We build tote-handling systems for warehouse integrators, who buy robots in fleets. We need a small mobile robot that drives under the lowest level of a rack, lifts out one tote and carries it to a picking station.

1. Volume is 500 a year. It sells in the middle of the market, so cost matters, but not at the expense of uptime.
2. It carries one 600 x 400 mm tote (ISO 3394) of 60 kg in all, with the load's centre up to 50 mm from the tote's middle.
3. Racks and stations hold the tote on two arms along its long sides, 320 mm apart and 60 mm deep. The rack's arms start 480 mm above the floor. Stations hold the tote's base at 750 mm.
4. Lift stroke is 420 mm. With a full tote: up within 4 s, down within 6 s.
5. Without a tote it is at most 550 mm wide, 800 mm long and 50 kg, so that two people can lift it. It turns on the spot.
6. It drives at 3 m/s on dry, dusty concrete and takes 6 % ramps. Fully loaded and lowered, it stops from full speed within 4 m.
7. It follows our floor codes and stops within 10 mm.
8. It works six hours, then charges itself at our dock, whose two contacts are 36 mm apart and 29 mm above the floor.
9. Full speed is only for zones closed to people, but service staff do enter. They must be able to stop it from every side, and touching an obstacle must stop it. The platform must not crush a hand. A power failure must not drop the load, and a trapped person must be freed without power.
10. Lowered and empty, it withstands 200 N sideways at tote level near a tote's corner, and a 250 N knock on any stop control.
11. Battery and fuses can be changed without removing the body covers.

**Design reasoning**

The rack sets the shape. The robot must pass under arms at 480 mm, reach up between them, and lift a tote clear without its own platform touching them. I put two upright rails on a flat deck, 282 mm over their outer faces. That leaves 19 mm each side in the 320 mm gap, of which stopping error uses 10. The rails are 110 mm high, so past 60 mm arms there are 50 mm left for lifting and clearance. Tips at the rail ends open from 610 to 630 mm and lead in a tote that sits up to 15 mm off. Lowered, the rail tops are at 415 mm and the tips at 433.

**Lifting higher than the body is tall**

From the chassis' underside to the deck's there are only 278 mm, and the stroke is 420. A single screw column can't do that. Telescopic columns could, but they need several nested guides that stay stiff when the robot drives out of the rack raised. A one-stage scissor needs links well over 490 mm long, which would take the room of the electronics at both ends. I choose two stages with 400 mm links, working from 10 to 44 degrees.

The price is force at the bottom. Payload and about 12 kg of moving structure weigh 710 N, and the folded geometry multiplies this by 2 x 394/70 = 11.3, so the carriage needs 8 kN. At the top it needs 1.5 kN. A 20 x 5 ball screw pulls the carriage toward a fixed anchor beam, so this force closes inside the lift and the chassis doesn't see it. The screw needs 8,000 x 0.005/(2π x 0.9) = 7.1 N m. Through a 7:1 planetary reducer that is about 1.1 N m at the motor, against 1.27 rated. The carriage travels 108 mm at 35 mm/s, so the deck rises in 3.1 s.

The motor sits beneath the screw and drives it through two equal steel gears. A belt would be quieter, but the brake is in the motor, and a broken belt would drop the load. The 1.5 N m brake holds against about 0.8 N m.

The driver limits the pull to 14 kN at the bottom, falling to 3 kN at the top, and I size the parts for a stall at 14. The links are 16 mm 6061 plate, 38 wide at the crossing, and reach about 80 MPa. The anchor beam reaches about 130 MPa at its bearing bore; 6061-T6 yields at 240 or more. If the deck is driven down onto its rests, the thrust reverses onto a steel retainer, which its screws preload to about 240 MPa of the 355 at yield. Lined bushes on hardened shafts need no grease; in normal lifting the crossings carry 6 kN on 18 x 17 mm, or 20 MPa. Both moving ends run on size 15 profile rails.

**Six wheels on a floor that isn't flat**

Two driven wheels on the middle axle turn the robot on the spot. Six wheels on a rigid frame would leave the driven wheels hanging at the foot of a ramp. Sprung drive wheels keep contact, but their grip doesn't grow with payload. So each drive sits on a rocker with a front caster at its nose, and the rear casters share a pivoting beam. The chassis stands on three pins. Each driven wheel can rise 2 degrees and drop 2.5, 11 mm in all; the foot of a 6 % ramp asks for a drop of about 2.2.

The wheels are 200 mm. At 10:1 and 3,000 rpm the motors allow 3.1 m/s, and 12 N m per wheel gives 240 N of thrust. A 6 % ramp takes about 70 N plus rolling drag.

Grip is tighter. Loaded, the driven wheels carry about 340 N of 1,150. Stopping at 1.3 m/s² takes 117 x 1.3 = 152 N, a friction of 0.45. The hubs therefore have bonded rubber tyres.

The rocker pins lie 140 mm ahead of the axle and form the front tipping line. Raised and loaded, the centre of mass is roughly 0.6 m up, so the body pitches at 9.81 x 140/600 = 2.3 m/s², or 1.9 with the load 50 mm forward. Raised, I allow 1 m/s and stop at 0.8 m/s².

**Making 500 a year**

The chassis carries every seat of the running gear and lift, so they should lie in one plane. It is one 24 mm aluminium plate, pocketed to a 4 mm floor and 5 mm ribs, with its seats faced in one holding. A casting would need a pattern and the same milling afterwards. Links, rockers and upper frame are laser-cut, then bored or tapped. The tote rails are bent S355 with welded gussets; a window in each saves 0.56 kg.

The lower shells are PC-ABS mouldings: one mould serves both ends, 1,000 shots a year, and the 3 degree lean of the sides is its draft. The surround round the deck is one large piece at 500 a year, so I vacuum form it. The bumpers are compression-moulded rubber.

**People near it**

Four stop buttons and two ribbon switches behind the bumpers feed a safety relay. It brakes all drives under control, then removes torque after 2.5 s. A bellows closes the scissor in. A rubber switching edge under the deck's rim stops and reverses the descent, and the last 120 mm are taken at 60 mm/s. Without power, an 8 mm hexagon key through the front end winds the loaded deck up. It must slip the brake (10.5 N m at the screw) and lift the load (7.1), so about 18 N m.

**Cables, assembly, service**

The battery's leads to the front end run along the right side, and the trunk between the two circuit boards along the left. The two deck cables climb the links in clips, with a free loop at each pivot. Each rocker's motor cable loops round the front of its motor.

Running gear goes on first. The two lift stages are built on the bench, lowered in and joined by two cross shafts. End frames with the electronics, wheels, covers, bellows and deck follow. The battery goes in last, from below on its lid, and plugs itself in. The fuses are behind a small cover in the front shell.

**Against the brief**

- Volume suits the processes; cost is not costed. Uptime isn't shown: the life of screw, bearings, bushes and tyres has to be worked out for the buyer's daily lifts and distance.
- Payload: met in calculation with the load central; for a load 50 mm to one side, links and guide blocks have still to be calculated. A load more than about 90 mm forward would rock the raised robot if power failed while it drove, because the brakes alone give 1.5 m/s². Sideways, only friction holds the tote and only the driven wheels hold the robot, so the control caps bends at 0.5 m/s² sideways, which is 1 m/s at a radius of 2 m. That needs a friction of 0.05 under the tote. A full stop in the bend needs √(1.3² + 0.5²) x 117/340 = 0.48 at the driven wheels, or about 0.53 with the load 50 mm back. Both grips are still to be measured, and the cap comes down if they don't hold it with margin.
- Rack and station: met, 433 mm under 480, and rail tops reach 835 mm.
- Stroke 420 mm: met. Up in 3.1 s, down in 4.6 s by calculation.
- Size: met, 500 x 718 mm over the bumpers. It turns on the spot.
- Mass: missed. The parts add up to about 57 kg, mostly in drives, chassis and lift. Those must lose at least 7 kg; where has to be worked out part by part, and it may cost strength or speed.
- Speed 3 m/s: met by gearing. 6 % ramps: met in calculation, though a caster may lift briefly at a crest.
- Stop: 3²/(2 x 1.3) = 3.5 m, plus 0.3 m for each 0.1 s of reaction, to be tested on dusty floor, because it depends on that 0.45, or about 0.49 with the load 50 mm back.
- Floor codes: a reader looks down at the turning centre. The 10 mm is to be tested.
- Six hours: 51.8 V x 15 Ah allows 130 W on average; to be tested. The contacts match the dock's spacing and height, but lie 10 mm behind the bumper's nose, so the buyer must say whether the dock's reach in that far; if not, the charging block must come forward.
- Stop on touch: partly missed. The bumpers switch only between 24 and 50 mm above the floor, and not beside the wheels, so touching the body higher up doesn't stop it. Switching edges must be added all the way up the body and across the wheel openings, leaving cameras, range sensors and stop buttons free; there are 25 mm free on each side, but they add weight. How they bridge the wheels, which must still come off, and how they unplug with the covers has to be worked out.
- Other safety: stop buttons on all four sides, holding brake and hand winding are there. Without power, the robot must be pushed against its wheel brakes, which takes about 180 N with a full tote; if one rescuer can't do that, the brakes need a hand release. The deck edge's stopping distance is to be tested. It guards only the way down: rising, the deck comes within 50 mm of the rack's or station's arms and could crush a hand, so its top needs a switching edge too. The obstacle sensors aren't safety-rated, so full speed stays in closed zones. But service staff enter those, and after a touch at 3 m/s the robot runs on for 3.5 m. Entry must slow the robots through a safety-rated signal, or they need safety-rated scanners.
- 200 N sideways: met against tipping when lowered and empty, but only at the present 57 kg; the lift's give is to be tested. It rocks onto its rear beam's stop and would tip at about 240 N. It may slide aside before that, because its casters swivel and only the driven wheels hold it sideways. Raised and empty it tips at about 120 N, so nobody should lean on it then. The control therefore keeps the deck down except to fetch or leave a tote. Whether people can lean on it at a rack or station must be checked. At 50 kg the two tipping forces fall to about 210 and 105 N. That is too near 200 N to count as met, so the lighter robot's tipping force must be measured.
- 250 N on a stop button: a channel behind each side button leads it into two posts, and the end buttons press on the 2 mm sheet of the end frames; both to be tested.
- Battery and fuses: met without removing the body covers, but the battery needs the robot hoisted by the four eye threads under the deck. Nobody may reach under a hanging robot, so a welded steel stand for 100 kg is delivered for each service hoist. Its four padded posts, 300 mm high, carry the chassis under its long ribs, 85 mm either side of the middle, 240 mm behind the axle and 285 ahead. The pack comes down between them and out sideways. The hoist stays hooked on, so that the robot can't topple off. The stand isn't drawn yet.

The model that follows doesn't have the weight saving or the switching edges on body and deck top yet, and both hold up its release: the weight decides whether two people can lift it, and the edges guard people. Release also waits until both grips in bends are measured, leaning at a rack or station is checked and entry to closed zones is made safe.

design.py (build123d, millimetres) builds the pieces and their assembly, and ends with product, the parts list, where each made piece names the folder of its shop programs. Its other words: bodies: what moves as one, the first standing still; joins: how the copies of a body hold; joints: a tree, each at 0 in the pose drawn; stops: copies that meet at the end of a range; loops: pins that close a linkage; couples: gears, screws, belts and cables; rolls: how it runs on the floor; cables: drawn only; order: each copy with the way it comes from, and how far; show: about six seconds of the product at work; along: threaded on before the wire is fixed; slings: cloth or cord fast to two bodies; carries: the load of its use; yearly: how many are made in a year; spec: the ratings, loads, sizes and flows of such a product; drives: what moves each axis; tools: tool points with their payload; unit: two parts of one bought reducer or screw; tolerances: datums, sizes and fits that matter, by piece. Part 1 of 4:

FILE: design.py
"""Tote carrier AMR, 60 kg: two driven wheels on rockers, four casters and a two-stage scissor lift of 420 stroke.

x runs across, y forward, z up; the origin is on the floor under the middle of the drive axle.
"""

import functools
import math
from typing import NamedTuple

from build123d import *


UP, DOWN, RIGHT, LEFT, FRONT, REAR = (0, 0, 1), (0, 0, -1), (1, 0, 0), (-1, 0, 0), (0, 1, 0), (0, -1, 0)
SIDES = (1, -1)  # right, left
ON_FACE = (Align.CENTER, Align.CENTER, Align.MIN)
UNDER_FACE = (Align.CENTER, Align.CENTER, Align.MAX)

# ---- Body. Every outline is a rounded rectangle about the same four corner centres, and is named by its radius.
CORNER_X, CORNER_Y = 116, 225
SHELL_R, SHELL_FOOT, LEAN, WALL = 120, 51, 3, 3
BAND_FOOT, BAND_HEAD, SHELL_HEAD = 161, 188, 260
BAND_R, BAND_T, BAND_TOP = 109, 2, 195
LEDGE_R, UPSTAND_H, UPSTAND_T = 104.5, 8, 2.3
FLANGE_R, LIP_R, LIP_H = 36, 105.2, 4
WINDOW_W, WINDOW_FOOT, WINDOW_HEAD = 100, 150, 192
SLOT_W, SLOT_H, SLOT_Z = 74, 19, 96
STOP_X, STOP_Z, STOP_NOTCH_W, STOP_NOTCH_R = -103, 78, 48, 18
KEYS_X, KEYS_Z, KEYS_PITCH, KEYS_NOTCH_W, KEYS_NOTCH_R = 90, 77, 34, 74, 14
NOTCH_TOP = 102
SIDE_STOP_Y, SIDE_STOP_Z = 35, 232
ARCH_R, SEAM = 108, 1
SURROUND_TOP, SURROUND_EDGE, SURROUND_T = 288, 13, 3
OPENING_R = 62  # in the surround
BELLOWS_R, FOLDS, FOLD_CREASE, CUFF_H, CUFF_W, CUFF_T = (37, 59), 14, 2.5, 6, 15, 1  # it lies folded under the deck
BUMPER_R, BUMPER_H, BUMPER_BACK_R, BUMPER_LIP_R, BUMPER_LIP_T, BUMPER_END = 134, 26, 116.5, 100, 2, 108
BUMPER_NOTCH_W, BUMPER_NOTCH_H = 76, 12
BUMPER_CORE_H, CHARGE_SUNK = 10, 10  # the nose is solid in front of its switch, and the charging contacts lie so far behind it
SLEEVE_D, SLEEVE_L, SLEEVE_FLANGE = 6, 1.6, (12, 1)  # each squeezes the bumper's lip by a fifth
LIMITER_D = 7  # steel sleeves take the clamping force off the plastic covers
POSTS = [(s * x, -y) for x, y in ((187, 182), (158, 300)) for s in SIDES]  # of one half
LOWER_POST, UPPER_POST, POST_AF, POST_STUD = 110, 120, 8, 10
END_Y, END_W, END_T, END_FLANGE = 324, 290, 2, 26
STAY_L, STAY_H, STAY_T, STAY_HOLE = 390, 45, 2, 10.2  # stock channel
PANEL_T, PANEL_EDGE = 2.5, 2
CUP_MOUTH_R, CUP_FLOOR_R, CUP_EDGE = 4, 1.25, 2  # blends of the cups over the posts
STOP_NECK = 8  # the end buttons' heads stand clear of their recesses
HATCH_X, HATCH_Z, HATCH_W, HATCH_H = 90, 218, 46, 42  # over the fuses, in the front end
HATCH_COVER, HATCH_HOLES, INSERT_D = (72, 52, 1.5), 60, 4
WIND_HOLE, GUARD_HOLE = 12, 11  # let a hexagon key through the front end to the lift's screw

# ---- Deck and tote rails
DECK_W, DECK_L, DECK_R, DECK_TOP, DECK_SKIRT, DECK_T, DECK_EDGE = 396, 620, 35, 305, 14, 2.5, 6
EDGE_H, EDGE_W = 7, 8  # the lowest part of the deck's rim is a rubber switching edge
EYE_Y, EYE_D = -50, 56
TOTE_X, TOTE_H, TOTE_T, TOTE_FOOT = 141, 110, 3, 40
TIP_H, TIP_SEAT, TIP_MOUTH, TIP_END = 18, 610, 630, 3  # the tips lead in a 600 tote (ISO 3394) that is up to 15 off
TOTE_WINDOW = (330, 72, 15)
TOTE_WINDOW_Z, GUSSET_Y = 51, 208
FOOT_SCREWS = [(125, y) for y in (-238, -90, 90, 238)]
DECK_SCREWS = [(s * 90, e * 150) for s in SIDES for e in SIDES]
HOIST_THREADS = [(s * 60, e * 232) for s in SIDES for e in SIDES]  # for M8 eye bolts (DIN 580)
UPPER_W, UPPER_L, UPPER_T = 286, 496, 8

# ---- Running gear
WHEEL_D, WHEEL_W, TRACK, TYRE_T = 200, 40, 430, 10
AXLE_Z = WHEEL_D / 2
CLEARANCE, FLOOR_T, RIB_T, SEAT_Z = 24, 4, 5, 48
CHASSIS_R, RIM_T, BOSS_D, POCKET_R, READER_WINDOW_D = 113, 6, 15, 6.5, 56  # milled from plate
WELL_X, WELL_Y, WELL_RELIEF = 191, 98, (64, 6)  # the rim is lowered under the reducer's screws
ROCKER_X, ROCKER_T, ROCKER_BOSS_R, NOSE_H, NOSE_OVER = 164, 20, 56, 28, 16
HINGE_Y, HINGE_Z, HINGE_W, SPOT_FACE_D = 140, 76, 19, 26  # the rockers' pins are the body's front tipping line
ROCK, DROOP = 2, 2.5  # degrees that a wheel rises and drops, 11 mm in all; it keeps its grip at the foot of a 7 % ramp
SEAT_PAD, BEAM_TOP, ROCKER_WINDOW, ROCKER_WINDOW_D = (20, 3), 92, (84, -3), 40
SEAT_L, SEAT_FOOT_W, SEAT_CHEEK, SEAT_BASE, SEAT_EAR, SEAT_HOLES, SEAT_PLAY = 60, 53, 10, 8, 6, (44, 38), 0.4
CASTER_Y, CASTER_H, CASTER_D, CASTER_TRAIL, CASTER_WELL_D = 238, 72, 50, 16, 98
HUB_WEB, HUB_WEB_T, HUB_DISH_D, HUB_ROOM_D, HUB_SPIGOT, HUB_PCD = 22, 8, 168, 152, 40, 56
HUB_WINDOW_D, HUB_WINDOW_PCD = 36, 110
CAP_D, CAP_T, CAP_PCD, CAP_PLAY = 174, 1.5, 162, 0.6
REDUCER_PILOT, REDUCER_FLANGE, REDUCER_FLANGE_T, REDUCER_PCD = 82, 110, 8, 96
SERVO_SQUARE, SERVO_L, SERVO_PILOT, SERVO_PCD, SERVO_SHAFT = 60, 120, 50, 70, 14  # 60 mm servo flange
WHEEL_RATIO, LIFT_RATIO = 10, 7

# ---- Lift
STROKE, LINK_L, STAGE_H, PIVOT_Z, ANCHOR_Y = 420, 400, 70, 126, -197
LINK_T, LINK_MID_W, LINK_END_W, INNER_X, LINK_PLAY = 16, 38, 27, 108, 0.25
SHAFT_D, BUSH_D, CENTRE_D, CENTRE_BUSH_D, BUSH_FLANGE_T, HINGE_BUSH_L = 15, 17, 18, 20, 1, 9  # ISO 3547 flanged bushes
END_WASHER_D, END_WASHER_T = 25, 1.5
PIN_SEAT, PIN_PRESS = 22, 0.03
TIE_AT, TIE_W, TIE_T, TIE_PITCH = 100, 35, 15, 20
GUIDE_X, GUIDE_Y, GUIDE_L, GUIDE_PITCH, GUIDE_H, BLOCK_L, BLOCK_HOLES = 85, 145, 180, 40, 16, 59, 25  # MGN15H
BLOCK_GRIP = 21.5
BEARER_Y, BEARER_TOP, BEARER_T, BEARER_FOOT, BEARER_WEB = (35, 241), 94, 20, 44, 20
ANCHOR_W, CARRIAGE_W, BAR_H, BOSS_H, TOP_ANCHOR, TOP_CARRIAGE = 44, 40, 32, 54, (22, 40), (35, 25)
SCREW_D, LEAD, NUT_D, NUT_FLOAT, NUT_PCD, JOURNAL_D = 20, 5, 36, 1, 47, 15  # SFU2005
THRUST_D, THRUST_W, FLOAT_D, FLOAT_W, RETAINER_T, RETAINER_PITCH = 35, 11, 32, 9, 8, 36  # 7202, 6002
PLATE_Y, PLATE_T, PLATE_W, PLATE_LEG, PLATE_STEP, PLATE_WING = 243, 16, 72, (80, 110), -31, 20
GEARBOX_D, GEARBOX_L, GEARBOX_PILOT, GEARBOX_PCD, GEARBOX_SHOULDER, GEARBOX_SHAFT_L = 60, 70, 40, 52, 5, 35  # PLE60; shoulder and shaft end count from its mounting face
MODULE, TEETH, BACKLASH, GEAR_W, GEAR_L, GEAR_HUB_D, GEAR_BORE, SHIM_T = 1.25, 50, 0.1, 10, 19, 26, 14, 1
GEAR_WINDOW_D, GEAR_WINDOW_PCD = 11, 40
GUARD_W, GUARD_DEEP, GUARD_Z, GUARD_T, GUARD_EAR, GUARD_SCREW = 76, 31, (31, 164), 2, (57, 16), (50, 104)
KEY_W, KEY_L, MOTOR_KEY_L, KEYWAY_TO = 5, 14, 25, 9.3  # DIN 6885
CIRCLIP_GROOVE, CIRCLIP_T = (13.4, 1.1), 1  # DIN 471, size 14
WIND_L, WIND_AF, WIND_DEEP = 7, 8, 8  # the screw's end stands out of its gear, with a socket for a hexagon key
TUBE_D, TUBE_WALL, TUBE_SEAT, GLUE_GAP = 28, 2, 14, 0.1
BUFFER_D, BUFFER_L, BUFFER_Y, COLLAR_T, COLLAR_HUB = 45, 20, 66, 6, (34, 8)  # the ball nut meets the buffer just past the top of the stroke
REAR_REST, FRONT_REST, REST_POSTS, REST_OUT = (26, -17), (60, 14), (130, 100), 11.5  # x and y on anchor beam and carriage; the bolt stands out so far
SWITCH_Y, SWITCH_Z, SWITCH_HOLES = (66, 219), 73, 12  # the block's steel body reaches each end switch just past the stroke
CREEP_H, CREEP_SPEED = 120, 60  # the last of the way down, in mm and mm/s at the deck

# ---- Electrics
BATTERY = (300, 122, 73)
BATTERY_Y, BATTERY_HOLES, BAY_PLAY, BAY_R = -110, (260, 82), 2, 8
MAIN_PORT_X, CHARGE_PORT_X, PORT_OUT, LOW_WAY_Z, PLUG_BAY = 115, 42, 9, 56, (34, 20)
PORT_TONGUE, PORT_SOCKET, PORT_EAR_T, PORT_HOLES = (24, 8, 8), (32, 14, 12), 4, 48
LID_T, LID_LAP, LID_HOLES, BAY_RIB_X = 3, 6, 36, 166
TRAY_TOP, TRAY_X, TRAY_T, TRAY_FOOT, TRAY_HOLES, LOCK_WASHER_T = 110, 156, 2, 20, 82, 1.8
DRIVER, DRIVER_HOLES, DRIVER_X, DRIVER_Y = (70, 96, 30), (56, 80), 60, -122
BOARD, BOARD_HOLES, BOARD_T, STANDOFF_H = (84, 120), (76, 112), 1.6, 10
COLUMN_X, COLUMN_Z, UNIT_X, UNIT_Z, UNIT_HOLES = 100, 184, 28, 224, 36
CAMERA_Z, CAMERA_HOLES, SENSOR_HOLES, READER_HOLES, EYE_HOLES = 171, 96, 56, 84, 70
FRAME_SCREW_X, FRAME_SCREW_Y, FRAME_TOP_X = (-125, -45, 45, 125), 308, 80
RIBBON_Z, RIBBON_H, RIBBON_T, RIBBON_LEAD_X = 37, 9, 3, -66
CHARGE_SCREWS, CHARGE_CABLE_Y = [(s * 22, -318) for s in SIDES], -290
RESISTOR_X, RESISTOR_Y, RESISTOR_HOLES = 58, 132, 50  # on the chassis' floor, which cools it, far from the pack
DECK_PORT_X, DECK_PORT_Y, DECK_PORT_EAR, DECK_PORT_HOLES = 122, -135, 25, 14
HOOD_PORT_Z, HOOD_PORT_OFF = 170, 14

# ---- Sizes that follow
TAN_LEAN = math.tan(math.radians(LEAN))
FLOOR_Z = CLEARANCE + FLOOR_T
SEAT_GAP = HINGE_W + 2 * BUSH_FLANGE_T + SEAT_PLAY
SEAT_W = SEAT_GAP + 2 * SEAT_CHEEK
WHEEL_X = (TRACK - WHEEL_W) / 2
SPAN = math.sqrt(LINK_L**2 - STAGE_H**2)
TRAVEL = SPAN - math.sqrt(LINK_L**2 - (STAGE_H + STROKE / 2) ** 2)
CARRIAGE_Y, CROSS_Y = ANCHOR_Y + SPAN, ANCHOR_Y + SPAN / 2
MID_Z, TOP_Z = PIVOT_Z + STAGE_H, PIVOT_Z + 2 * STAGE_H
OUTER_X = INNER_X + LINK_T + BUSH_FLANGE_T + LINK_PLAY
INNER_BAR = 2 * (INNER_X - BUSH_FLANGE_T - LINK_PLAY)
OUTER_BAR = 2 * (OUTER_X - BUSH_FLANGE_T - LINK_PLAY)
SHAFT_L = 2 * (OUTER_X + LINK_T + LINK_PLAY)
UPPER_Z = DECK_TOP - DECK_T - UPPER_T
GEAR_SPAN = MODULE * TEETH
MOTOR_Z = PIVOT_Z - GEAR_SPAN
PLATE_FACE = PLATE_Y + PLATE_T
THRUST_SEAT = 2 * THRUST_W - 0.5  # the pair stands proud, so that the retainer clamps it
THRUST_Y = ANCHOR_Y - ANCHOR_W / 2 + THRUST_SEAT - 2 * THRUST_W
MOTOR_GEAR_L = PLATE_T + SHIM_T + GEAR_L - GEARBOX_SHOULDER  # it overhangs its shaft by 1, so that the washer clamps it
COLLAR_Y = BUFFER_Y - BUFFER_L - COLLAR_T
TUBE_Y = ANCHOR_Y + ANCHOR_W / 2 - TUBE_SEAT
TUBE_L, TUBE_BORE = COLLAR_Y - TUBE_Y, TUBE_D - 2 * TUBE_WALL
CREEP_TRAVEL = SPAN - math.sqrt(LINK_L**2 - (STAGE_H + CREEP_H / 2) ** 2)
POST_TOP = BAND_FOOT + UPPER_POST
END_TOP = SHELL_HEAD - WALL
GUIDE_HOLES = [(k - 2) * GUIDE_PITCH for k in range(5)]


def shell_r(z):
    """Corner radius of the outer skin at a height."""
    return SHELL_R - (z - SHELL_FOOT) * TAN_LEAN


def ring(d, count, first=0):
    """Points on a bolt circle."""
    return [(d / 2 * math.cos(a), d / 2 * math.sin(a)) for a in (math.radians(first + k * 360 / count) for k in range(count))]


def grid(across, along):
    """The four corners of a hole pattern."""
    return [(s * across / 2, e * along / 2) for s in SIDES for e in SIDES]


def on_corner(r, degrees, side):
    """A point on a rear corner of the outline of that radius; 0 degrees is the side, 90 the end."""
    return side * (CORNER_X + r * math.cos(math.radians(degrees))), -CORNER_Y - r * math.sin(math.radians(degrees))


def both_ends(points):
    """Points of the rear half, and the same turned round to the front."""
    return [*points, *((-x, -y) for x, y in points)]


BUMPER_SCREW_R = 106
BUMPER_SCREWS = [(0, -CORNER_Y - BUMPER_SCREW_R), *(p for s in SIDES for p in (on_corner(BUMPER_SCREW_R, 40, s), *((s * (CORNER_X + BUMPER_SCREW_R), y) for y in (-125, -195))))]


# ================================================================ Holes

PITCH = {3: 0.5, 4: 0.7, 5: 0.8, 6: 1.0, 8: 1.25, 10: 1.5}
CLEAR = {3: 3.4, 4: 4.5, 5: 5.5, 6: 6.6, 8: 9, 10: 10.5}
POINT = 0.3  # height of a drill's point, in diameters
LEAD_IN = 0.5
EDGE_BREAK = 0.3  # on the open cut edges of pieces too large for the tumbler


class Drilling(NamedTuple):
    """A hole: its mouth, its direction and how it is finished (drill, tap or ream)."""

    at: tuple
    along: tuple
    d: float
    depth: float
    finish: str = "drill"
    through: bool = False
    sink: float = 0  # diameter of a 90 degree countersink
    bore: tuple = (0, 0)  # diameter and depth of a counterbore

    @property
    def pilot(self):
        return round({"tap": self.d - PITCH.get(self.d, 0), "ream": round(self.d, 1) - 0.25}.get(self.finish, self.d), 2)

    @property
    def pilot_depth(self):
        return self.depth + (0 if self.through else {"tap": 3 * PITCH.get(self.d, 0), "ream": 0.5}.get(self.finish, 0))


def clearance(at, along, size, depth, **more):
    return Drilling(at, along, CLEAR[size], depth, through=True, **more)


def tapped(at, along, size, depth, through=False):
    return Drilling(at, along, size, depth, "tap", through)


def reamed(at, along, d, depth, through=False):
    return Drilling(at, along, d, depth, "ream", through, sink=round(d, 1) + 2 * LEAD_IN)


def turned(*profile):
    """A solid of revolution about z from (radius, z) corners."""
    with BuildPart() as part:
        with BuildSketch(Plane.XZ):
            Polygon(*dict.fromkeys(profile), align=None)
        revolve(axis=Axis.Z)
    return part.part


def drills(holes):
    """The rooms that these holes take."""
    rooms = []
    for h in holes:
        r, (bore_d, bore_depth) = h.d / 2, h.bore
        wide = bore_d / 2 or r
        mouth = [(h.sink / 2, 0), (wide, h.sink / 2 - wide)] if h.sink else [(wide, 0)]
        mouth += [(wide, bore_depth), (r, bore_depth)] if bore_d else []
        end = [(0, h.depth)] if h.through else [(h.pilot / 2, h.depth), (h.pilot / 2, h.pilot_depth), (0, h.pilot_depth + POINT * h.pilot)]
        rooms.append(Plane(h.at, z_dir=h.along) * turned((0, 0), *mouth, (r, h.depth), *end))
    return rooms


def threads(holes):
    """The tapped holes of a bought unit, as the product lists them."""
    return [{"male": False, "d": h.d, "pitch": PITCH[h.d], "from": list(h.at), "to": list(Vector(h.at) + Vector(h.along) * h.depth)} for h in holes if h.finish == "tap"]


def thread(male, d, pitch, start, end, y=0):
    return {"male": male, "d": d, "pitch": pitch, "from": [0, y, start], "to": [0, y, end]}


# ================================================================ Covers (each half is drawn as the rear one)


def outline(r):
    with BuildSketch() as plan:
        RectangleRounded(2 * (CORNER_X + r), 2 * (CORNER_Y + r), r)
    return plan.sketch


def tub(r, z0, z1, draft=LEAN):
    """The body's outline of radius r at z0, drawn up to z1."""
    with BuildPart() as part:
        extrude(Plane.XY.offset(z0) * outline(r), amount=z1 - z0, taper=draft)
    return part.part


def cove(r, z0, z1, radius=WALL / 2):
    """The same with its upper edge rounded."""
    with BuildPart() as part:
        add(tub(r, z0, z1))
        fillet(part.faces().sort_by(Axis.Z)[-1].edges(), radius)
    return part.part


def ridge(r, thick, z0, high):
    """A drafted rib that follows the outline; r is its outside."""
    with BuildPart() as part:
        add(tub(r, z0, z0 + high, 1))
        add(tub(r - thick, z0, z0 + high, -1), mode=Mode.SUBTRACT)
    return part.part


def notch(x, width, z0, z1, corner, draft=1):
    """A drafted opening in the rear end, open at z0 and with round corners at z1."""
    flare = abs(z1 - z0) * math.tan(math.radians(draft))
    with BuildPart() as part:
        with BuildSketch(Plane.XZ.offset(CORNER_Y + LEDGE_R - 10)) as face:
            Polygon((x - width / 2 - flare, z0), (x + width / 2 + flare, z0), (x + width / 2, z1), (x - width / 2, z1), align=None)
            fillet(face.vertices().filter_by(lambda v: abs(v.Y - z1) < 0.01), corner)
        extrude(amount=40, dir=REAR)
    return part.part


def wheel_arch():
    with BuildPart() as part:
        with BuildSketch(Plane.YZ):
            with BuildLine():
                crown = CenterArc((0, AXLE_Z), ARCH_R, 2, 176)
                Polyline(crown @ 1, (-ARCH_R - 4, 0), (ARCH_R + 4, 0), crown @ 0)
            make_face()
        extrude(amount=CORNER_X + BUMPER_R, both=True)
    return part.part


def gusset_ribs(z_top, high, r_in, side_ribs):
    """Ribs under a shell's ledge, at the sides and round the corners."""
    spots = [((s * CORNER_X, -y), 90 - 90 * s) for s in SIDES for y in side_ribs] + [((s * CORNER_X, -CORNER_Y), -90 + s * a) for s in SIDES for a in (45, 75)]
    r_top, r_low = shell_r(z_top) - WALL / 2, shell_r(z_top - high) - WALL / 2
    with BuildPart() as rib:
        with BuildSketch(Plane.XY.offset(z_top)):
            with Locations(((r_in + r_top) / 2, 0)):
                Rectangle(r_top - r_in, 2.1)
        with BuildSketch(Plane.XY.offset(z_top - high)):
            with Locations((r_low - 1.5, 0)):
                Rectangle(3, 1.3)
        loft()
    return [Location(centre, angle) * rib.part for centre, angle in spots]


def sensor_slot(reach):
    """The low sensor's opening, drafted for its side core."""
    with BuildPart() as part:
        with BuildSketch(Plane.XZ.offset(CORNER_Y + shell_r(SLOT_Z) - WALL - 2)):
            with Locations((0, SLOT_Z)):
                RectangleRounded(SLOT_W, SLOT_H, 2)
        extrude(amount=reach, taper=-2)
    return part.part


@functools.cache
def lower_skin():
    """The lower shell's outside, all round, with the sill of the camera window."""
    with BuildPart() as part:
        add(tub(SHELL_R, SHELL_FOOT, BAND_FOOT))
        add(notch(0, WINDOW_W, BAND_FOOT + 20, WINDOW_FOOT, 2, LEAN), mode=Mode.SUBTRACT)
    return part.part


def make_lower_shell():
    under = BAND_FOOT - WALL
    with BuildPart() as room:
        add(tub(SHELL_R - WALL, SHELL_FOOT, under))
        add(notch(0, WINDOW_W + 2 * WALL, BAND_FOOT + 20, WINDOW_FOOT - WALL, 5, LEAN), mode=Mode.SUBTRACT)
        ledge, end_wall = room.faces().sort_by(Axis.Z)[-1], room.faces().sort_by(Axis.Y)[0]
        fillet(ledge.edges() + end_wall.edges().filter_by_position(Axis.Z, WINDOW_FOOT - 2 * WALL, under - 1), WALL / 2)  # under the ledge and round the sill
        add(tub(LEDGE_R + 0.3, WINDOW_FOOT - WALL - 1, BAND_FOOT, 1))
    with BuildPart() as upstand:  # carries the window band
        add(ridge(BAND_R - BAND_T - 0.1, UPSTAND_T, BAND_FOOT, UPSTAND_H))
        add(notch(0, WINDOW_W + 1, BAND_FOOT + 20, WINDOW_FOOT, 2, LEAN), mode=Mode.SUBTRACT)
    with BuildPart() as part:
        add(lower_skin())
        add(room.part, mode=Mode.SUBTRACT)
        add(upstand.part)
        add(gusset_ribs(under, 40, LEDGE_R + 1, (125, 190)))
        with BuildSketch(Plane.XY.offset(under)):  # tabs that the posts clamp
            for x, y in POSTS:
                out = Vector(x - math.copysign(CORNER_X, x), min(y + CORNER_Y, 0))
                with Locations(Location((x, y), math.degrees(math.atan2(out.Y, out.X)))):
                    reach, root = LEDGE_R + 2 - out.length, 12 if out.Y else 30
                    Polygon((0, -10), (reach, -root), (reach, root), (0, 10), align=None)
                    Circle(10)
                    Circle(LIMITER_D / 2, mode=Mode.SUBTRACT)
        extrude(amount=WALL)
        add(wheel_arch(), mode=Mode.SUBTRACT)
        split(bisect_by=Plane.XZ, keep=Keep.TOP)
        add(notch(STOP_X, STOP_NOTCH_W, SHELL_FOOT - 1, NOTCH_TOP, STOP_NOTCH_R), mode=Mode.SUBTRACT)
        add(notch(KEYS_X, KEYS_NOTCH_W, SHELL_FOOT - 1, NOTCH_TOP, KEYS_NOTCH_R), mode=Mode.SUBTRACT)
        add(sensor_slot(10), mode=Mode.SUBTRACT)
    return part.part


def on_skin(x, z):
    """A plane on the outside of the shells' flat end, with its z outward."""
    return Plane((x, -CORNER_Y - shell_r(z), z), x_dir=RIGHT, z_dir=Vector(REAR).rotate(Axis.X, -LEAN))


def skin_hole(x, z, d):
    return Drilling(tuple(on_skin(x, z).origin), tuple(-on_skin(x, z).z_dir), d, WALL + 1, through=True)


WIND_SKIN_HOLE = skin_hole(0, PIVOT_Z, WIND_HOLE)


def make_front_lower_shell():
    """The same moulding, drilled for the key that winds the lift by hand."""
    with BuildPart() as part:
        add(make_lower_shell())
        add(drills([WIND_SKIN_HOLE]), mode=Mode.SUBTRACT)
    return part.part


POST_CUP_TOP = SURROUND_TOP - SURROUND_T
SIDE_STOP_AT = (CORNER_X + shell_r(SIDE_STOP_Z), -SIDE_STOP_Y, SIDE_STOP_Z)
SIDE_STOP_WAY = (math.cos(math.radians(LEAN)), 0, math.sin(math.radians(LEAN)))
SIDE_STOP_HOLE = Drilling(SIDE_STOP_AT, tuple(-Vector(SIDE_STOP_WAY)), 22.5, WALL + 1, through=True)  # 22 mm control device


def cup_edges(part, z):
    """The circles round the posts at a height."""
    return part.edges().filter_by(GeomType.CIRCLE).filter_by(lambda edge: any((edge.arc_center - (x, y, z)).length < 0.01 for x, y in POSTS))


@functools.cache
def upper_skin():
    """The upper shell's outside, all round, with the cups that stand over the rear posts."""
    with BuildPart() as part:
        add(tub(shell_r(BAND_HEAD), BAND_HEAD, SHELL_HEAD))
        with Locations(*((x, y, END_TOP) for x, y in POSTS)):
            Cone(9.5, 8.5, POST_CUP_TOP - END_TOP, align=ON_FACE)
        fillet(cup_edges(part, SHELL_HEAD), WALL / 2)
        fillet(cup_edges(part, POST_CUP_TOP), CUP_EDGE)
    return part.part


def upper_shell_blank():
    """The upper shell as it leaves the mould."""
    with BuildPart() as part:
        add(upper_skin())
        add(cove(shell_r(BAND_HEAD) - WALL, BAND_HEAD, END_TOP), mode=Mode.SUBTRACT)
        with BuildSketch(Plane.XY.offset(END_TOP)):
            add(outline(FLANGE_R))
            with Locations(*((s * FRAME_TOP_X, -FRAME_SCREW_Y) for s in SIDES)):
                Circle(SLEEVE_D / 2 + 0.75)
        extrude(amount=WALL, mode=Mode.SUBTRACT)
        add(ridge(LIP_R, 2.2, SHELL_HEAD, LIP_H))  # locates the surround
        add(gusset_ribs(END_TOP, 36, 94, (212,)))
        with Locations(*((x, y, END_TOP) for x, y in POSTS)):
            Cone(6.9, 6, POST_TOP - END_TOP, align=ON_FACE, mode=Mode.SUBTRACT)
        fillet(cup_edges(part, END_TOP), CUP_MOUTH_R)
        fillet(cup_edges(part, POST_TOP), CUP_FLOOR_R)
        with Locations(*((x, y, POST_TOP) for x, y in POSTS)):
            Cylinder(LIMITER_D / 2, POST_CUP_TOP - POST_TOP, align=ON_FACE, mode=Mode.SUBTRACT)
        add(wheel_arch(), mode=Mode.SUBTRACT)
        add(notch(0, WINDOW_W, BAND_HEAD - 1, WINDOW_HEAD, 2), mode=Mode.SUBTRACT)
        split(bisect_by=Plane((0, -SEAM / 4, SHELL_HEAD), z_dir=(0, -1, math.tan(math.radians(0.6)))), keep=Keep.TOP)
    return part.part


def make_upper_shell():
    with BuildPart() as part:
        add(upper_shell_blank())
        add(drills([SIDE_STOP_HOLE]), mode=Mode.SUBTRACT)
    return part.part


HATCH_INSERTS = [skin_hole(s * HATCH_HOLES / 2 - HATCH_X, HATCH_Z, INSERT_D) for s in SIDES]


def hatch_opening(reach):
    """The way to the fuses, drafted for its side core."""
    with BuildPart() as part:
        with BuildSketch(Plane.XZ.offset(CORNER_Y + shell_r(HATCH_Z) - WALL - 2)):
            with Locations((-HATCH_X, HATCH_Z)):
                RectangleRounded(HATCH_W, HATCH_H, 3)
        extrude(amount=reach, taper=-2)
    return part.part


def make_front_upper_shell():
    """The same shell with a hatch."""
    with BuildPart() as part:
        add(upper_shell_blank())
        add([hatch_opening(10), *drills([SIDE_STOP_HOLE, *HATCH_INSERTS])], mode=Mode.SUBTRACT)
    return part.part


def make_fuse_cover():
    with BuildPart() as part:
        with BuildSketch():
            RectangleRounded(*HATCH_COVER[:2], 5)
            with Locations(*((s * HATCH_HOLES / 2, 0) for s in SIDES)):
                Circle(CLEAR[3] / 2, mode=Mode.SUBTRACT)
        extrude(amount=HATCH_COVER[2])
    return part.part


def make_window_band():
    with BuildPart() as part:
        with BuildSketch(Plane.XY.offset(BAND_FOOT)):
            add(outline(BAND_R))
            add(outline(BAND_R - BAND_T), mode=Mode.SUBTRACT)
        extrude(amount=BAND_TOP - BAND_FOOT)
        with Locations((0, -CORNER_Y - BAND_R + BAND_T / 2, BAND_FOOT)):  # drops in front of the camera
            Box(WINDOW_W - 3, BAND_T, BAND_FOOT - WINDOW_FOOT - 0.5, align=UNDER_FACE)
        add(wheel_arch(), mode=Mode.SUBTRACT)
        split(bisect_by=Plane.XZ, keep=Keep.TOP)
    return part.part


def crown(inset):
    """The surround's outside, or with an inset its inside."""
    foot = SHELL_HEAD + 0.5
    return cove(shell_r(foot) - inset, foot, SURROUND_TOP - inset, SURROUND_EDGE - inset)


SURROUND_HOLES = [Drilling((x, y, SURROUND_TOP), DOWN, LIMITER_D + 1.5, SURROUND_T, through=True) for x, y in both_ends(POSTS)]


def make_top_surround():
    with BuildPart() as part:
        add(crown(0))
        add(crown(SURROUND_T), mode=Mode.SUBTRACT)
        with BuildSketch(Plane.XY.offset(SURROUND_TOP)):
            add(outline(OPENING_R))
        extrude(amount=-SURROUND_T, mode=Mode.SUBTRACT)
        add(drills(SURROUND_HOLES), mode=Mode.SUBTRACT)
    return part.part


def make_bumper():
    top, nose = CLEARANCE + BUMPER_H, 11
    with BuildPart() as part:
        add(tub(BUMPER_R, CLEARANCE, top, 0))
        fillet(part.edges().group_by(Axis.Z)[0] + part.edges().group_by(Axis.Z)[-1], nose)
        add(tub(BUMPER_BACK_R, CLEARANCE, SEAT_Z, 0), mode=Mode.SUBTRACT)
        add(tub(BUMPER_LIP_R, SEAT_Z, top, 0), mode=Mode.SUBTRACT)
        with BuildSketch(Plane.XY.offset(CLEARANCE)):  # cored from below
            add(outline(BUMPER_BACK_R + 8.5))
            add(outline(BUMPER_BACK_R + 3.5), mode=Mode.SUBTRACT)
        extrude(amount=BUMPER_CORE_H, mode=Mode.SUBTRACT)
        split(bisect_by=Plane((0, -BUMPER_END, CLEARANCE), z_dir=(0, -1, -math.tan(math.radians(LEAN)))), keep=Keep.TOP)
        with Locations((0, -CORNER_Y - BUMPER_R, CLEARANCE)):
            Box(BUMPER_NOTCH_W, 50, BUMPER_NOTCH_H, align=ON_FACE, mode=Mode.SUBTRACT)
        with Locations(*((x, y, SEAT_Z) for x, y in BUMPER_SCREWS)):
            Cylinder(SLEEVE_D / 2, BUMPER_LIP_T, align=ON_FACE, mode=Mode.SUBTRACT)
    return part.part


END_FACE = Plane.XZ.offset(END_Y)  # the end frame's outer face: x across, y up, z outward
PANEL_FLOOR = END_FACE.offset(PANEL_T)
CONTROL_HOLES = [((STOP_X, STOP_Z), 22.5), *(((KEYS_X + s * KEYS_PITCH / 2, KEYS_Z), 19.5) for s in SIDES)]
PANEL_GATE = (0, STOP_Z - 6)  # the end frame is relieved behind it
POCKETS = [(STOP_X, STOP_NOTCH_W, STOP_NOTCH_R), (KEYS_X, KEYS_NOTCH_W, KEYS_NOTCH_R)]


def make_end_panel():
    """Closes the two recesses between shell and end frame."""
    middle, high, deep = (SHELL_FOOT + NOTCH_TOP + 2) / 2, NOTCH_TOP - SHELL_FOOT - 2, 22
    with BuildSketch(PANEL_FLOOR) as cups:
        for x, width, corner in POCKETS:
            with Locations((x, middle)):
                RectangleRounded(width + 2 * PANEL_T, high + 2 * PANEL_T, corner + PANEL_T)
    with BuildPart() as tie:  # it runs into both cups with a blend
        with BuildSketch(END_FACE):
            with Locations((0, middle)):
                Rectangle(END_W, 2 * high)
        extrude(amount=PANEL_T)
        extrude(cups.sketch, amount=PANEL_T, taper=1)
        fillet([edge for root in tie.faces().filter_by(Axis.Y).sort_by(Axis.Y)[-2].inner_wires() for edge in root.edges()], PANEL_T / 2)
        with BuildSketch(END_FACE):
            with Locations(((STOP_X + KEYS_X) / 2, PANEL_GATE[1])):
                Rectangle(KEYS_X - STOP_X, 20)
        extrude(amount=deep, mode=Mode.INTERSECT)
    with BuildPart() as part:
        extrude(cups.sketch, amount=deep - PANEL_T, taper=1)
        extrude(cups.sketch, amount=-PANEL_T)
        fillet(part.edges().group_by(Axis.Y)[-1], PANEL_EDGE)
        add(tie.part)
        for x, width, corner in POCKETS:
            with BuildSketch(PANEL_FLOOR):
                with Locations((x, middle)):
                    RectangleRounded(width - 0.6, high - 0.6, corner - 0.3)
            extrude(amount=deep, taper=-1, mode=Mode.SUBTRACT)
            fillet(part.faces().sort_by_distance(PANEL_FLOOR.from_local_coords((x, middle)))[0].edges(), PANEL_T / 2)
        add(tub(SHELL_R - WALL - 0.5, SHELL_FOOT - 1, BAND_FOOT), mode=Mode.INTERSECT)
        for spot, d in CONTROL_HOLES:
            with BuildSketch(END_FACE):
                with Locations(spot):
                    Circle(d / 2)
            extrude(amount=PANEL_T, mode=Mode.SUBTRACT)
    return part.part


# ================================================================ Deck

DECK_HOLES = [*DECK_SCREWS, *((s * x, y) for s in SIDES for x, y in FOOT_SCREWS)]
OPEN_PIERCINGS = [(EYE_D, [(0, EYE_Y)]), (CLEAR[8], HOIST_THREADS)]
DECK_PIERCINGS = [*OPEN_PIERCINGS, (6, DECK_HOLES)]
SKIRT_FOOT = DECK_TOP - DECK_SKIRT + EDGE_H


def pan(inset, foot):
    """The deck's outside, or with an inset its inside."""
    with BuildPart() as part:
        with BuildSketch(Plane.XY.offset(foot)):
            RectangleRounded(DECK_W - 2 * inset, DECK_L - 2 * inset, DECK_R - inset)
        extrude(amount=DECK_TOP - inset - foot)
        fillet(part.faces().sort_by(Axis.Z)[-1].edges(), DECK_EDGE - inset)
    return part.part


def make_deck():
    with BuildPart() as part:
        add(pan(0, SKIRT_FOOT))
        add(pan(DECK_T, SKIRT_FOOT), mode=Mode.SUBTRACT)
        with BuildSketch(Plane.XY.offset(DECK_TOP)):
            for d, spots in DECK_PIERCINGS:
                with Locations(*spots):
                    Circle(d / 2)
        extrude(amount=-DECK_T, mode=Mode.SUBTRACT)
        rim, *_, top = part.faces().filter_by(Axis.Z).sort_by(Axis.Z)
        chamfer([*rim.edges(), *(hole.edge() for hole in top.inner_wires() if round(2 * hole.edge().radius) in dict(OPEN_PIERCINGS))], EDGE_BREAK)
    return part.part


def angle_section(leg_x, leg_y, thick):
    """A right-angle bend with its outer corner at the origin; the inner radius is one thickness."""
    sx, sy = math.copysign(1, leg_x), math.copysign(1, leg_y)
    with BuildSketch() as section:
        Polygon((0, 0), (leg_x, 0), (leg_x, sy * thick), (sx * thick, sy * thick), (sx * thick, leg_y), (0, leg_y), align=None)
        fillet(section.vertices().sort_by_distance((sx * thick, sy * thick, 0))[0], thick)
        fillet(section.vertices().sort_by_distance((0, 0, 0))[0], 2 * thick)
    return section.sketch


TIP_TOP = TOTE_H + TIP_H
TOTE_END, TOTE_SEAT = [(DECK_L / 2, 4 * TOTE_T), (TIP_MOUTH / 2 + TIP_END, TIP_TOP)], [(TIP_MOUTH / 2, TIP_TOP), (TIP_SEAT / 2, TOTE_H)]  # up to a tip, and down to the tote's seat


def tote_rail_blank():
    """The rail as cut and bent. Origin: the middle of its outer lower edge. The tote rests on the top edge, between the tips."""
    with BuildPart() as part:
        extrude(Plane.XZ * angle_section(-TOTE_FOOT, TIP_TOP, TOTE_T), amount=TIP_MOUTH / 2 + TIP_END, both=True)
        with BuildSketch(Plane.YZ):  # the ends lean out to the tips
            half = [(DECK_L / 2, 0), *TOTE_END]
            Polygon(*half, *((-y, z) for y, z in half[::-1]), align=None)
        extrude(amount=-TOTE_FOOT, mode=Mode.INTERSECT)
        with BuildSketch(Plane.YZ):
            Polygon(*((-y, z) for y, z in TOTE_SEAT), *TOTE_SEAT[::-1], align=None)
            with Locations((0, TOTE_WINDOW_Z)):
                RectangleRounded(*TOTE_WINDOW)
        extrude(amount=-TOTE_T, mode=Mode.SUBTRACT)
        add(drills([clearance((x - TOTE_X, y, TOTE_T), DOWN, 5, TOTE_T) for x, y in FOOT_SCREWS]), mode=Mode.SUBTRACT)
    return part.part


def make_tote_rail():
    with BuildPart() as part:
        add(tote_rail_blank())
        toe, *web = part.faces().filter_by(Axis.X).sort_by(Axis.X)
        chamfer([*toe.edges(), *(edge for face in web for edge in face.edges() if edge.center().Z > TOTE_END[0][1])], EDGE_BREAK)
    return part.part


def make_gusset():
    """Origin: the rail's inside corner."""
    wide, high, relief = TOTE_FOOT - TOTE_T, TOTE_H - TOTE_T, 4
    with BuildPart() as part:
        with BuildSketch() as blank:
            Polygon((relief, 0), (wide, 0), (wide, high), (0, high), (0, relief), align=None)
            fillet(blank.vertices().sort_by_distance((wide, high, 0))[0], 2)
        extrude(amount=TOTE_T)
    return part.part


# ================================================================ Chassis and running gear

ROCKER_SEAT_SCREWS = [(s * ROCKER_X + x, HINGE_Y + y) for s in SIDES for x, y in grid(SEAT_HOLES[1], SEAT_HOLES[0])]
BEAM_SEAT_SCREWS = [(x, y - CASTER_Y) for x, y in grid(*SEAT_HOLES)]
TRAY_SCREWS, LID_SCREWS = ([(x, y + BATTERY_Y) for x, y in grid(2 * BAY_RIB_X, along)] for along in (TRAY_HOLES, LID_HOLES))
BATTERY_SCREWS = [(x, y + BATTERY_Y) for x, y in grid(*BATTERY_HOLES)]
PORTS = [(x, BATTERY_Y + e * (BATTERY[1] / 2 + PORT_OUT)) for x, e in zip((MAIN_PORT_X, CHARGE_PORT_X), SIDES)]
PORT_SCREWS = [(x + s * PORT_HOLES / 2, y) for x, y in PORTS for s in SIDES]
READER_SCREWS = [(s * READER_HOLES / 2, 0) for s in SIDES]
FRAME_SCREWS = both_ends([(x, -FRAME_SCREW_Y) for x in FRAME_SCREW_X])
CASTERS = [(s * ROCKER_X, e * CASTER_Y) for e in SIDES for s in SIDES]  # front right, front left, rear right, rear left
GUIDE_SCREWS = [(s * GUIDE_X, GUIDE_Y + y) for s in SIDES for y in GUIDE_HOLES]
STRAP_SCREW = (0, 300)
DRAINS = [(s * 115, 70) for s in SIDES]
RESISTOR_SCREWS = [(RESISTOR_X, RESISTOR_Y + s * RESISTOR_HOLES / 2) for s in SIDES]

# Bearers, anchor beam and drive plate each stand on a round dowel and a diamond pin, and are screwed from below.
BEARER_SCREW_Y, BEARER_DOWEL_Y = (BEARER_Y[0] + 10, BEARER_Y[1] - 34), (BEARER_Y[0] + 35, BEARER_Y[1] - 9)
ANCHOR_SCREWS, ANCHOR_DOWELS = grid(2 * GUIDE_X, 28), [(s * GUIDE_X, 0) for s in SIDES]
PLATE_SCREWS, PLATE_DOWELS = ([(s * x, PLATE_T / 2) for s in SIDES] for x in (PLATE_LEG[0] + 8, PLATE_LEG[1] - 7))
BASE_SCREWS, DOWELS = (
    [*((s * GUIDE_X, y) for s in SIDES for y in bearer), *((x, y + ANCHOR_Y) for x, y in anchor), *((x, y + PLATE_Y) for x, y in plate)]
    for bearer, anchor, plate in ((BEARER_SCREW_Y, ANCHOR_SCREWS, PLATE_SCREWS), (BEARER_DOWEL_Y, ANCHOR_DOWELS, PLATE_DOWELS)))
BASE_SCREW_BORE, BASE_SCREW_SUNK = 11, 6.5


def foot_holes(screws, dowels, z):
    return [*(tapped((x, y, z), UP, 6, 15) for x, y in screws), *(reamed((x, y, z), UP, 5.03, 9) for x, y in dowels)]


CHASSIS_TOP_HOLES = [
    *(tapped((x, y, SEAT_Z), DOWN, 6, 14) for x, y in ROCKER_SEAT_SCREWS + BEAM_SEAT_SCREWS),
    *(tapped((x, y, SEAT_Z), DOWN, 5, 13) for x, y in both_ends(POSTS) + TRAY_SCREWS),
    *(tapped((x, y, SEAT_Z), DOWN, 4, 10) for x, y in both_ends(BUMPER_SCREWS) + READER_SCREWS + PORT_SCREWS),
    *(reamed((x, y, SEAT_Z), DOWN, 4.98, 9) for x, y in DOWELS),
]
CHASSIS_UNDER_HOLES = [
    *(clearance((x, y, CLEARANCE), UP, 6, SEAT_Z - CLEARANCE, bore=(BASE_SCREW_BORE, BASE_SCREW_SUNK), sink=BASE_SCREW_BORE + 2 * EDGE_BREAK) for x, y in BASE_SCREWS),
    *(clearance((x, y, CLEARANCE), UP, 5, SEAT_Z - CLEARANCE) for x, y in FRAME_SCREWS),
    *(tapped((x, y, CLEARANCE), UP, 4, 10) for x, y in LID_SCREWS + CHARGE_SCREWS + [STRAP_SCREW]),
    *(clearance((x, y, CLEARANCE), UP, 6, FLOOR_T, sink=CLEAR[6] + 2 * EDGE_BREAK) for x, y in DRAINS),
    *(clearance((x, y, CLEARANCE), UP, 3, FLOOR_T) for x, y in RESISTOR_SCREWS),
    Drilling((0, CHARGE_CABLE_Y, CLEARANCE), UP, 14, FLOOR_T, through=True),
]
CHASSIS_END_HOLES = [Drilling((x, y, RIBBON_Z + 3), (0, -math.copysign(1, y), 0), 5, RIM_T, through=True) for x, y in both_ends([(RIBBON_LEAD_X, -CORNER_Y - CHASSIS_R)])]
CHASSIS_WELLS = [*((x, y, CASTER_WELL_D) for x, y in CASTERS), (0, 0, READER_WINDOW_D)]
CHASSIS_BOSSES = [
    (ROCKER_SEAT_SCREWS + BEAM_SEAT_SCREWS + TRAY_SCREWS + both_ends(POSTS) + FRAME_SCREWS, BOSS_D),
    (both_ends(BUMPER_SCREWS) + READER_SCREWS + PORT_SCREWS + LID_SCREWS + CHARGE_SCREWS + [STRAP_SCREW], 12),
    *(([(x, y)], d + 2 * RIB_T) for x, y, d in CHASSIS_WELLS),
]
LANDS = [  # centre, width and length of each foot's seat
    *(((s * GUIDE_X, y + e * BEARER_FOOT / 2), BEARER_T, BEARER_FOOT) for s in SIDES for y, e in zip(BEARER_Y, SIDES)),
    *(((s * GUIDE_X, ANCHOR_Y), BEARER_T, ANCHOR_W) for s in SIDES),
    *(((s * sum(PLATE_LEG) / 2, PLATE_Y + PLATE_T / 2), PLATE_LEG[1] - PLATE_LEG[0], PLATE_T) for s in SIDES),
]
RIBS = [
    *(((-186, y), (186, y)) for y in (-42, 42)),
    ((-134, ANCHOR_Y), (134, ANCHOR_Y)),
    ((-114, -CASTER_Y - SEAT_HOLES[1] / 2), (114, -CASTER_Y - SEAT_HOLES[1] / 2)),
    *(((s * a, b), (s * c, d)) for s in SIDES for a, b, c, d in (
        (GUIDE_X, HINGE_Y, 225, HINGE_Y), (ROCKER_X - SEAT_HOLES[1] / 2, -42, ROCKER_X - SEAT_HOLES[1] / 2, 190), (ROCKER_X + SEAT_HOLES[1] / 2, 42, ROCKER_X + SEAT_HOLES[1] / 2, 190),
        (BAY_RIB_X, -42, BAY_RIB_X, -187),
        (GUIDE_X, ANCHOR_Y, GUIDE_X, -335), (GUIDE_X, 42, GUIDE_X, 335), (22, ANCHOR_Y, 22, -CASTER_Y - SEAT_HOLES[1] / 2), (22, -318, 22, -335), (BAY_RIB_X, POSTS[0][1], 226, POSTS[0][1]))),
    *(((x, y), (x, math.copysign(335, y))) for x, y in [*FRAME_SCREWS, STRAP_SCREW]),
    *(((x, y), (x, 42)) for x, y in READER_SCREWS),
    *(((s * 215, e * CORNER_Y), (s * 226, e * CORNER_Y)) for s in SIDES for e in SIDES),
]


def chassis_plan(inset):
    with BuildSketch() as plan:
        add(outline(CHASSIS_R - inset))
        with Locations(*((s * (WELL_X + 50), 0) for s in SIDES)):
            Rectangle(100 + 2 * inset, 2 * (WELL_Y + inset), mode=Mode.SUBTRACT)
        fillet(plan.vertices().filter_by(lambda v: abs(v.Y) < 2 * WELL_Y), 8)
    return plan.sketch


def battery_bay(more=0):
    """The opening through which the pack comes out below, with room for its two ports."""
    wide, long = (side + 2 * BAY_PLAY for side in BATTERY[:2])
    with BuildSketch() as bay:
        with Locations((0, BATTERY_Y)):
            RectangleRounded(wide + 2 * more, long + 2 * more, BAY_R + more)
        with Locations((MAIN_PORT_X, BATTERY_Y + long / 2), (CHARGE_PORT_X, BATTERY_Y - long / 2)):
            RectangleRounded(PLUG_BAY[0] + 2 * more, 2 * (PLUG_BAY[1] + more), BAY_R + more)
    return bay.sketch


@functools.cache
def chassis_pockets():
    """What a cutter can reach between rim, ribs, bosses and lands."""
    cutter = 2 * POCKET_R
    with BuildSketch() as centres:
        add(chassis_plan(RIM_T + POCKET_R))
        add(battery_bay(RIB_T + POCKET_R), mode=Mode.SUBTRACT)
        for start, end in RIBS:
            SlotCenterPoint((Vector(start) + Vector(end)) / 2, end, RIB_T + cutter, mode=Mode.SUBTRACT)
        for spot, width, length in LANDS:
            with Locations(spot):
                RectangleRounded(width + cutter + 2, length + cutter + 2, POCKET_R + 2, mode=Mode.SUBTRACT)
        for spots, d in CHASSIS_BOSSES:
            with Locations(*spots):
                Circle(d / 2 + POCKET_R, mode=Mode.SUBTRACT)
    return [Face(face.outer_wire().offset_2d(POCKET_R)) for face in centres.faces() if face.area > 60]


def make_chassis():
    with BuildPart() as part:
        with BuildSketch(Plane.XY.offset(CLEARANCE)):
            add(chassis_plan(0))
            add(battery_bay(), mode=Mode.SUBTRACT)
            for x, y, d in CHASSIS_WELLS:
                with Locations((x, y)):
                    Circle(d / 2, mode=Mode.SUBTRACT)
        extrude(amount=SEAT_Z - CLEARANCE)
        chamfer(part.faces().filter_by(Axis.Z).edges(), EDGE_BREAK)
        with BuildSketch(Plane.XY.offset(FLOOR_Z)):
            add(chassis_pockets())
        extrude(amount=SEAT_Z - FLOOR_Z, dir=UP, mode=Mode.SUBTRACT)
        with Locations(*((s * (WELL_X - RIM_T / 2), 0, SEAT_Z) for s in SIDES)):
            Box(2 * RIM_T, *WELL_RELIEF, align=UNDER_FACE, mode=Mode.SUBTRACT)
        add(drills(CHASSIS_TOP_HOLES + CHASSIS_UNDER_HOLES + CHASSIS_END_HOLES), mode=Mode.SUBTRACT)
    return part.part


LID_Z = CLEARANCE - LID_T

LID_SCREW_HOLES = [clearance((x, y, LID_Z), UP, 4, LID_T, sink=9) for x, y in LID_SCREWS + BATTERY_SCREWS]  # ISO 10642


def lid_outline():
    with BuildSketch() as blank:
        add(battery_bay(LID_LAP))
        with Locations((0, BATTERY_Y)):
            RectangleRounded(2 * (BAY_RIB_X + 10), LID_HOLES + 20, 10)
    return blank.sketch


def make_battery_lid():
    """Closes the battery's bay, and carries the pack."""
    with BuildPart() as part:
        extrude(Plane.XY.offset(LID_Z) * lid_outline(), amount=LID_T, dir=UP)
        chamfer(part.faces().filter_by(Axis.Z).edges(), EDGE_BREAK)
        add(drills(LID_SCREW_HOLES), mode=Mode.SUBTRACT)
    return part.part


SEAT_PIN_Z, SEAT_TOWER = HINGE_Z - SEAT_Z, 28
SEAT_BOLT_HOLES = [clearance((x, y, SEAT_BASE + SEAT_EAR), DOWN, 6, SEAT_BASE + SEAT_EAR) for x, y in grid(SEAT_HOLES[1], SEAT_HOLES[0])]
SEAT_PIN_HOLE = reamed((SEAT_W / 2, 0, SEAT_PIN_Z), LEFT, SHAFT_D + 0.03, SEAT_W, through=True)


def make_hinge_seat():
    """A fork with its pin along x. A pad on the floor of the slot stops the rocker."""
    with BuildPart() as part:
        Box(SEAT_FOOT_W, SEAT_L, SEAT_BASE + SEAT_EAR, align=ON_FACE)
        Box(SEAT_W, SEAT_TOWER, SEAT_PIN_Z + SEAT_TOWER / 2, align=ON_FACE)
        with Locations((0, 0, SEAT_BASE)):
            Box(SEAT_GAP, SEAT_L, 50, align=ON_FACE, mode=Mode.SUBTRACT)
        add(drills([*SEAT_BOLT_HOLES, SEAT_PIN_HOLE]), mode=Mode.SUBTRACT)
    return part.part


CLIP_GROOVE_D, CLIP_GROOVE_W, CLIP_T, CLIP_AT = 12, 1.35, 1.3, SEAT_W / 2 + 0.2  # DIN 6799, size 12
HINGE_PIN_L = 52


def make_hinge_pin():
    with BuildPart() as part:
        Cylinder(SHAFT_D / 2, HINGE_PIN_L)
        chamfer(part.edges().filter_by(GeomType.CIRCLE), LEAD_IN)
        with BuildSketch(Plane.XZ):
            with Locations(*((SHAFT_D / 2, s * (CLIP_AT + CLIP_GROOVE_W / 2)) for s in SIDES)):
                Rectangle(SHAFT_D - CLIP_GROOVE_D, CLIP_GROOVE_W)
        revolve(axis=Axis.Z, mode=Mode.SUBTRACT)
    return part.part


def through_bore(x, y, d, thick):
    """A bore through a plate that lies about z = 0, with a lead-in at both faces."""
    r, h = d / 2, thick / 2
    return Pos(x, y) * turned((0, h), (r + LEAD_IN, h), (r, h - LEAD_IN), (r, LEAD_IN - h), (r + LEAD_IN, -h), (0, -h))


def hinge_bore(x, y):
    """The seat of two bushes, with a spot face for each flange."""
    faces = [Pos(x, y) * turned((0, s * HINGE_W / 2), (SPOT_FACE_D / 2, s * HINGE_W / 2), (SPOT_FACE_D / 2, s * ROCKER_T), (0, s * ROCKER_T)) for s in SIDES]
    return [through_bore(x, y, BUSH_D, HINGE_W), *faces]


def belly_z(ahead, up, down):
    """Height of an arm's underside so far ahead of its pin, if the seat's pad is to stop it at these two angles."""
    play, slope = (math.tan(math.radians(angle / 2)) for angle in (down + up, down - up))
    return SEAT_Z + SEAT_BASE + SEAT_PAD[1] + SEAT_L / 2 * play - ahead * slope


ROCKER_PIN = (HINGE_Y, HINGE_Z - AXLE_Z)
ROCKER_TAPS = [tapped((x, y, ROCKER_T / 2), DOWN, 6, ROCKER_T, through=True) for x, y in ring(REDUCER_PCD, 6)]
ROCKER_STEM_HOLE = clearance((CASTER_Y, CASTER_H + NOSE_H - AXLE_Z, 0), REAR, 10, NOSE_H)


def rocker_outline():
    """x forward and y up from the wheel's axle."""
    belly, nose, end = [(HINGE_Y + ahead, belly_z(ahead, ROCK, DROOP) - AXLE_Z) for ahead in (-62, 34)], CASTER_H - AXLE_Z, CASTER_Y + NOSE_OVER
    with BuildSketch() as blank:
        with BuildLine():
            boss = CenterArc((0, 0), ROCKER_BOSS_R, 75, 225)
            Polyline(boss @ 1, *belly, (CASTER_Y - 42, nose), (end, nose), (end, nose + NOSE_H), (CASTER_Y - 24, nose + NOSE_H), boss @ 0)
        make_face()
        fillet(blank.vertices().filter_by(lambda v: v.X > 40), 5)
        with Locations(ROCKER_WINDOW):
            Circle(ROCKER_WINDOW_D / 2, mode=Mode.SUBTRACT)
    return blank.sketch


def make_rocker():
    with BuildPart() as part:
        extrude(rocker_outline(), amount=ROCKER_T / 2, both=True)
        add([through_bore(0, 0, REDUCER_PILOT, ROCKER_T), *hinge_bore(*ROCKER_PIN)], mode=Mode.SUBTRACT)
        add(drills([*ROCKER_TAPS, ROCKER_STEM_HOLE]), mode=Mode.SUBTRACT)
    return part.part


BEAM_STEM_HOLES = [clearance((s * ROCKER_X, CASTER_H + NOSE_H - HINGE_Z, 0), REAR, 10, NOSE_H) for s in SIDES]


def beam_outline():
    """x across and y up from its pin."""
    belly, nose, end = belly_z(0, ROCK, ROCK) - HINGE_Z, CASTER_H - HINGE_Z, ROCKER_X + NOSE_OVER
    half = [(40, belly), (ROCKER_X - 60, nose), (end, nose), (end, nose + NOSE_H), (ROCKER_X - 24, nose + NOSE_H), (ROCKER_X - 60, BEAM_TOP - HINGE_Z)]
    with BuildSketch() as blank:
        Polygon(*half, *((-x, y) for x, y in half[::-1]), align=None)
        fillet(blank.vertices(), 5)
    return blank.sketch


def make_caster_beam():
    with BuildPart() as part:
        extrude(beam_outline(), amount=ROCKER_T / 2, both=True)
        add(hinge_bore(0, 0), mode=Mode.SUBTRACT)
        add(drills(BEAM_STEM_HOLES), mode=Mode.SUBTRACT)
    return part.part


HUB_D, HUB_FACE, CAP_SEAT = WHEEL_D - 2 * TYRE_T, HUB_WEB + HUB_WEB_T, CAP_D + CAP_PLAY
HUB_HOLES = [
    *(clearance((x, y, HUB_FACE), DOWN, 6, HUB_WEB_T) for x, y in ring(HUB_PCD, 6)),
    *(tapped((x, y, WHEEL_W - CAP_T), DOWN, 4, 8) for x, y in ring(CAP_PCD, 4, 45)),
]


def hub_blank():
    """The hub as turned; z = 0 is its inboard face."""
    spigot, seat = HUB_SPIGOT / 2, CAP_SEAT / 2
    with BuildPart() as part:
        with BuildSketch(Plane.XZ) as section:
            Polygon((HUB_DISH_D / 2, 0), (HUB_D / 2, 0), (HUB_D / 2, WHEEL_W), (seat, WHEEL_W), (seat, WHEEL_W - CAP_T), (HUB_ROOM_D / 2, WHEEL_W - CAP_T),
                    (HUB_ROOM_D / 2, HUB_FACE), (spigot, HUB_FACE), (spigot, HUB_WEB + LEAD_IN), (spigot + LEAD_IN, HUB_WEB), (HUB_DISH_D / 2, HUB_WEB), align=None)
            fillet(section.vertices().filter_by(lambda v: v.X > 2 * spigot and HUB_WEB <= round(v.Y) <= HUB_FACE), 2)
            chamfer([section.vertices().sort_by_distance(mouth)[0] for mouth in ((HUB_DISH_D / 2, 0, 0), (seat, WHEEL_W, 0), (HUB_ROOM_D / 2, WHEEL_W - CAP_T, 0))], LEAD_IN)
        revolve(axis=Axis.Z)
    return part.part


def make_wheel_hub():
    with BuildPart() as part:
        add(hub_blank())
        with Locations(*((x, y, HUB_WEB) for x, y in ring(HUB_WINDOW_PCD, 6, 30))):
            Cylinder(HUB_WINDOW_D / 2, HUB_WEB_T, align=ON_FACE, mode=Mode.SUBTRACT)
        add(drills(HUB_HOLES), mode=Mode.SUBTRACT)
    return part.part


def make_tyre():
    with BuildPart() as part:
        with BuildSketch(Plane.XZ) as section:
            with Locations((HUB_D / 2, 0)):
                Rectangle(TYRE_T, WHEEL_W, align=Align.MIN)
            fillet(section.vertices().group_by(Axis.X)[-1], 4)
        revolve(axis=Axis.Z)
    return part.part


def make_wheel_cap():
    with BuildPart() as part:
        with BuildSketch():
            Circle(CAP_D / 2)
            with Locations(*ring(CAP_PCD, 4, 45)):
                Circle(CLEAR[4] / 2, mode=Mode.SUBTRACT)
        extrude(amount=CAP_T)
    return part.part


# ================================================================ Lift

LINK_EYES = (-LINK_L / 2, 0, LINK_L / 2)
INNER_LINK_BORES = list(zip(LINK_EYES, (BUSH_D, CENTRE_D - PIN_PRESS, BUSH_D)))
OUTER_LINK_BORES = list(zip(LINK_EYES, (BUSH_D, CENTRE_BUSH_D, BUSH_D)))
TIE_HOLES = [clearance((TIE_AT + s * TIE_PITCH / 2, 0, LINK_T / 2), DOWN, 6, LINK_T) for s in SIDES]
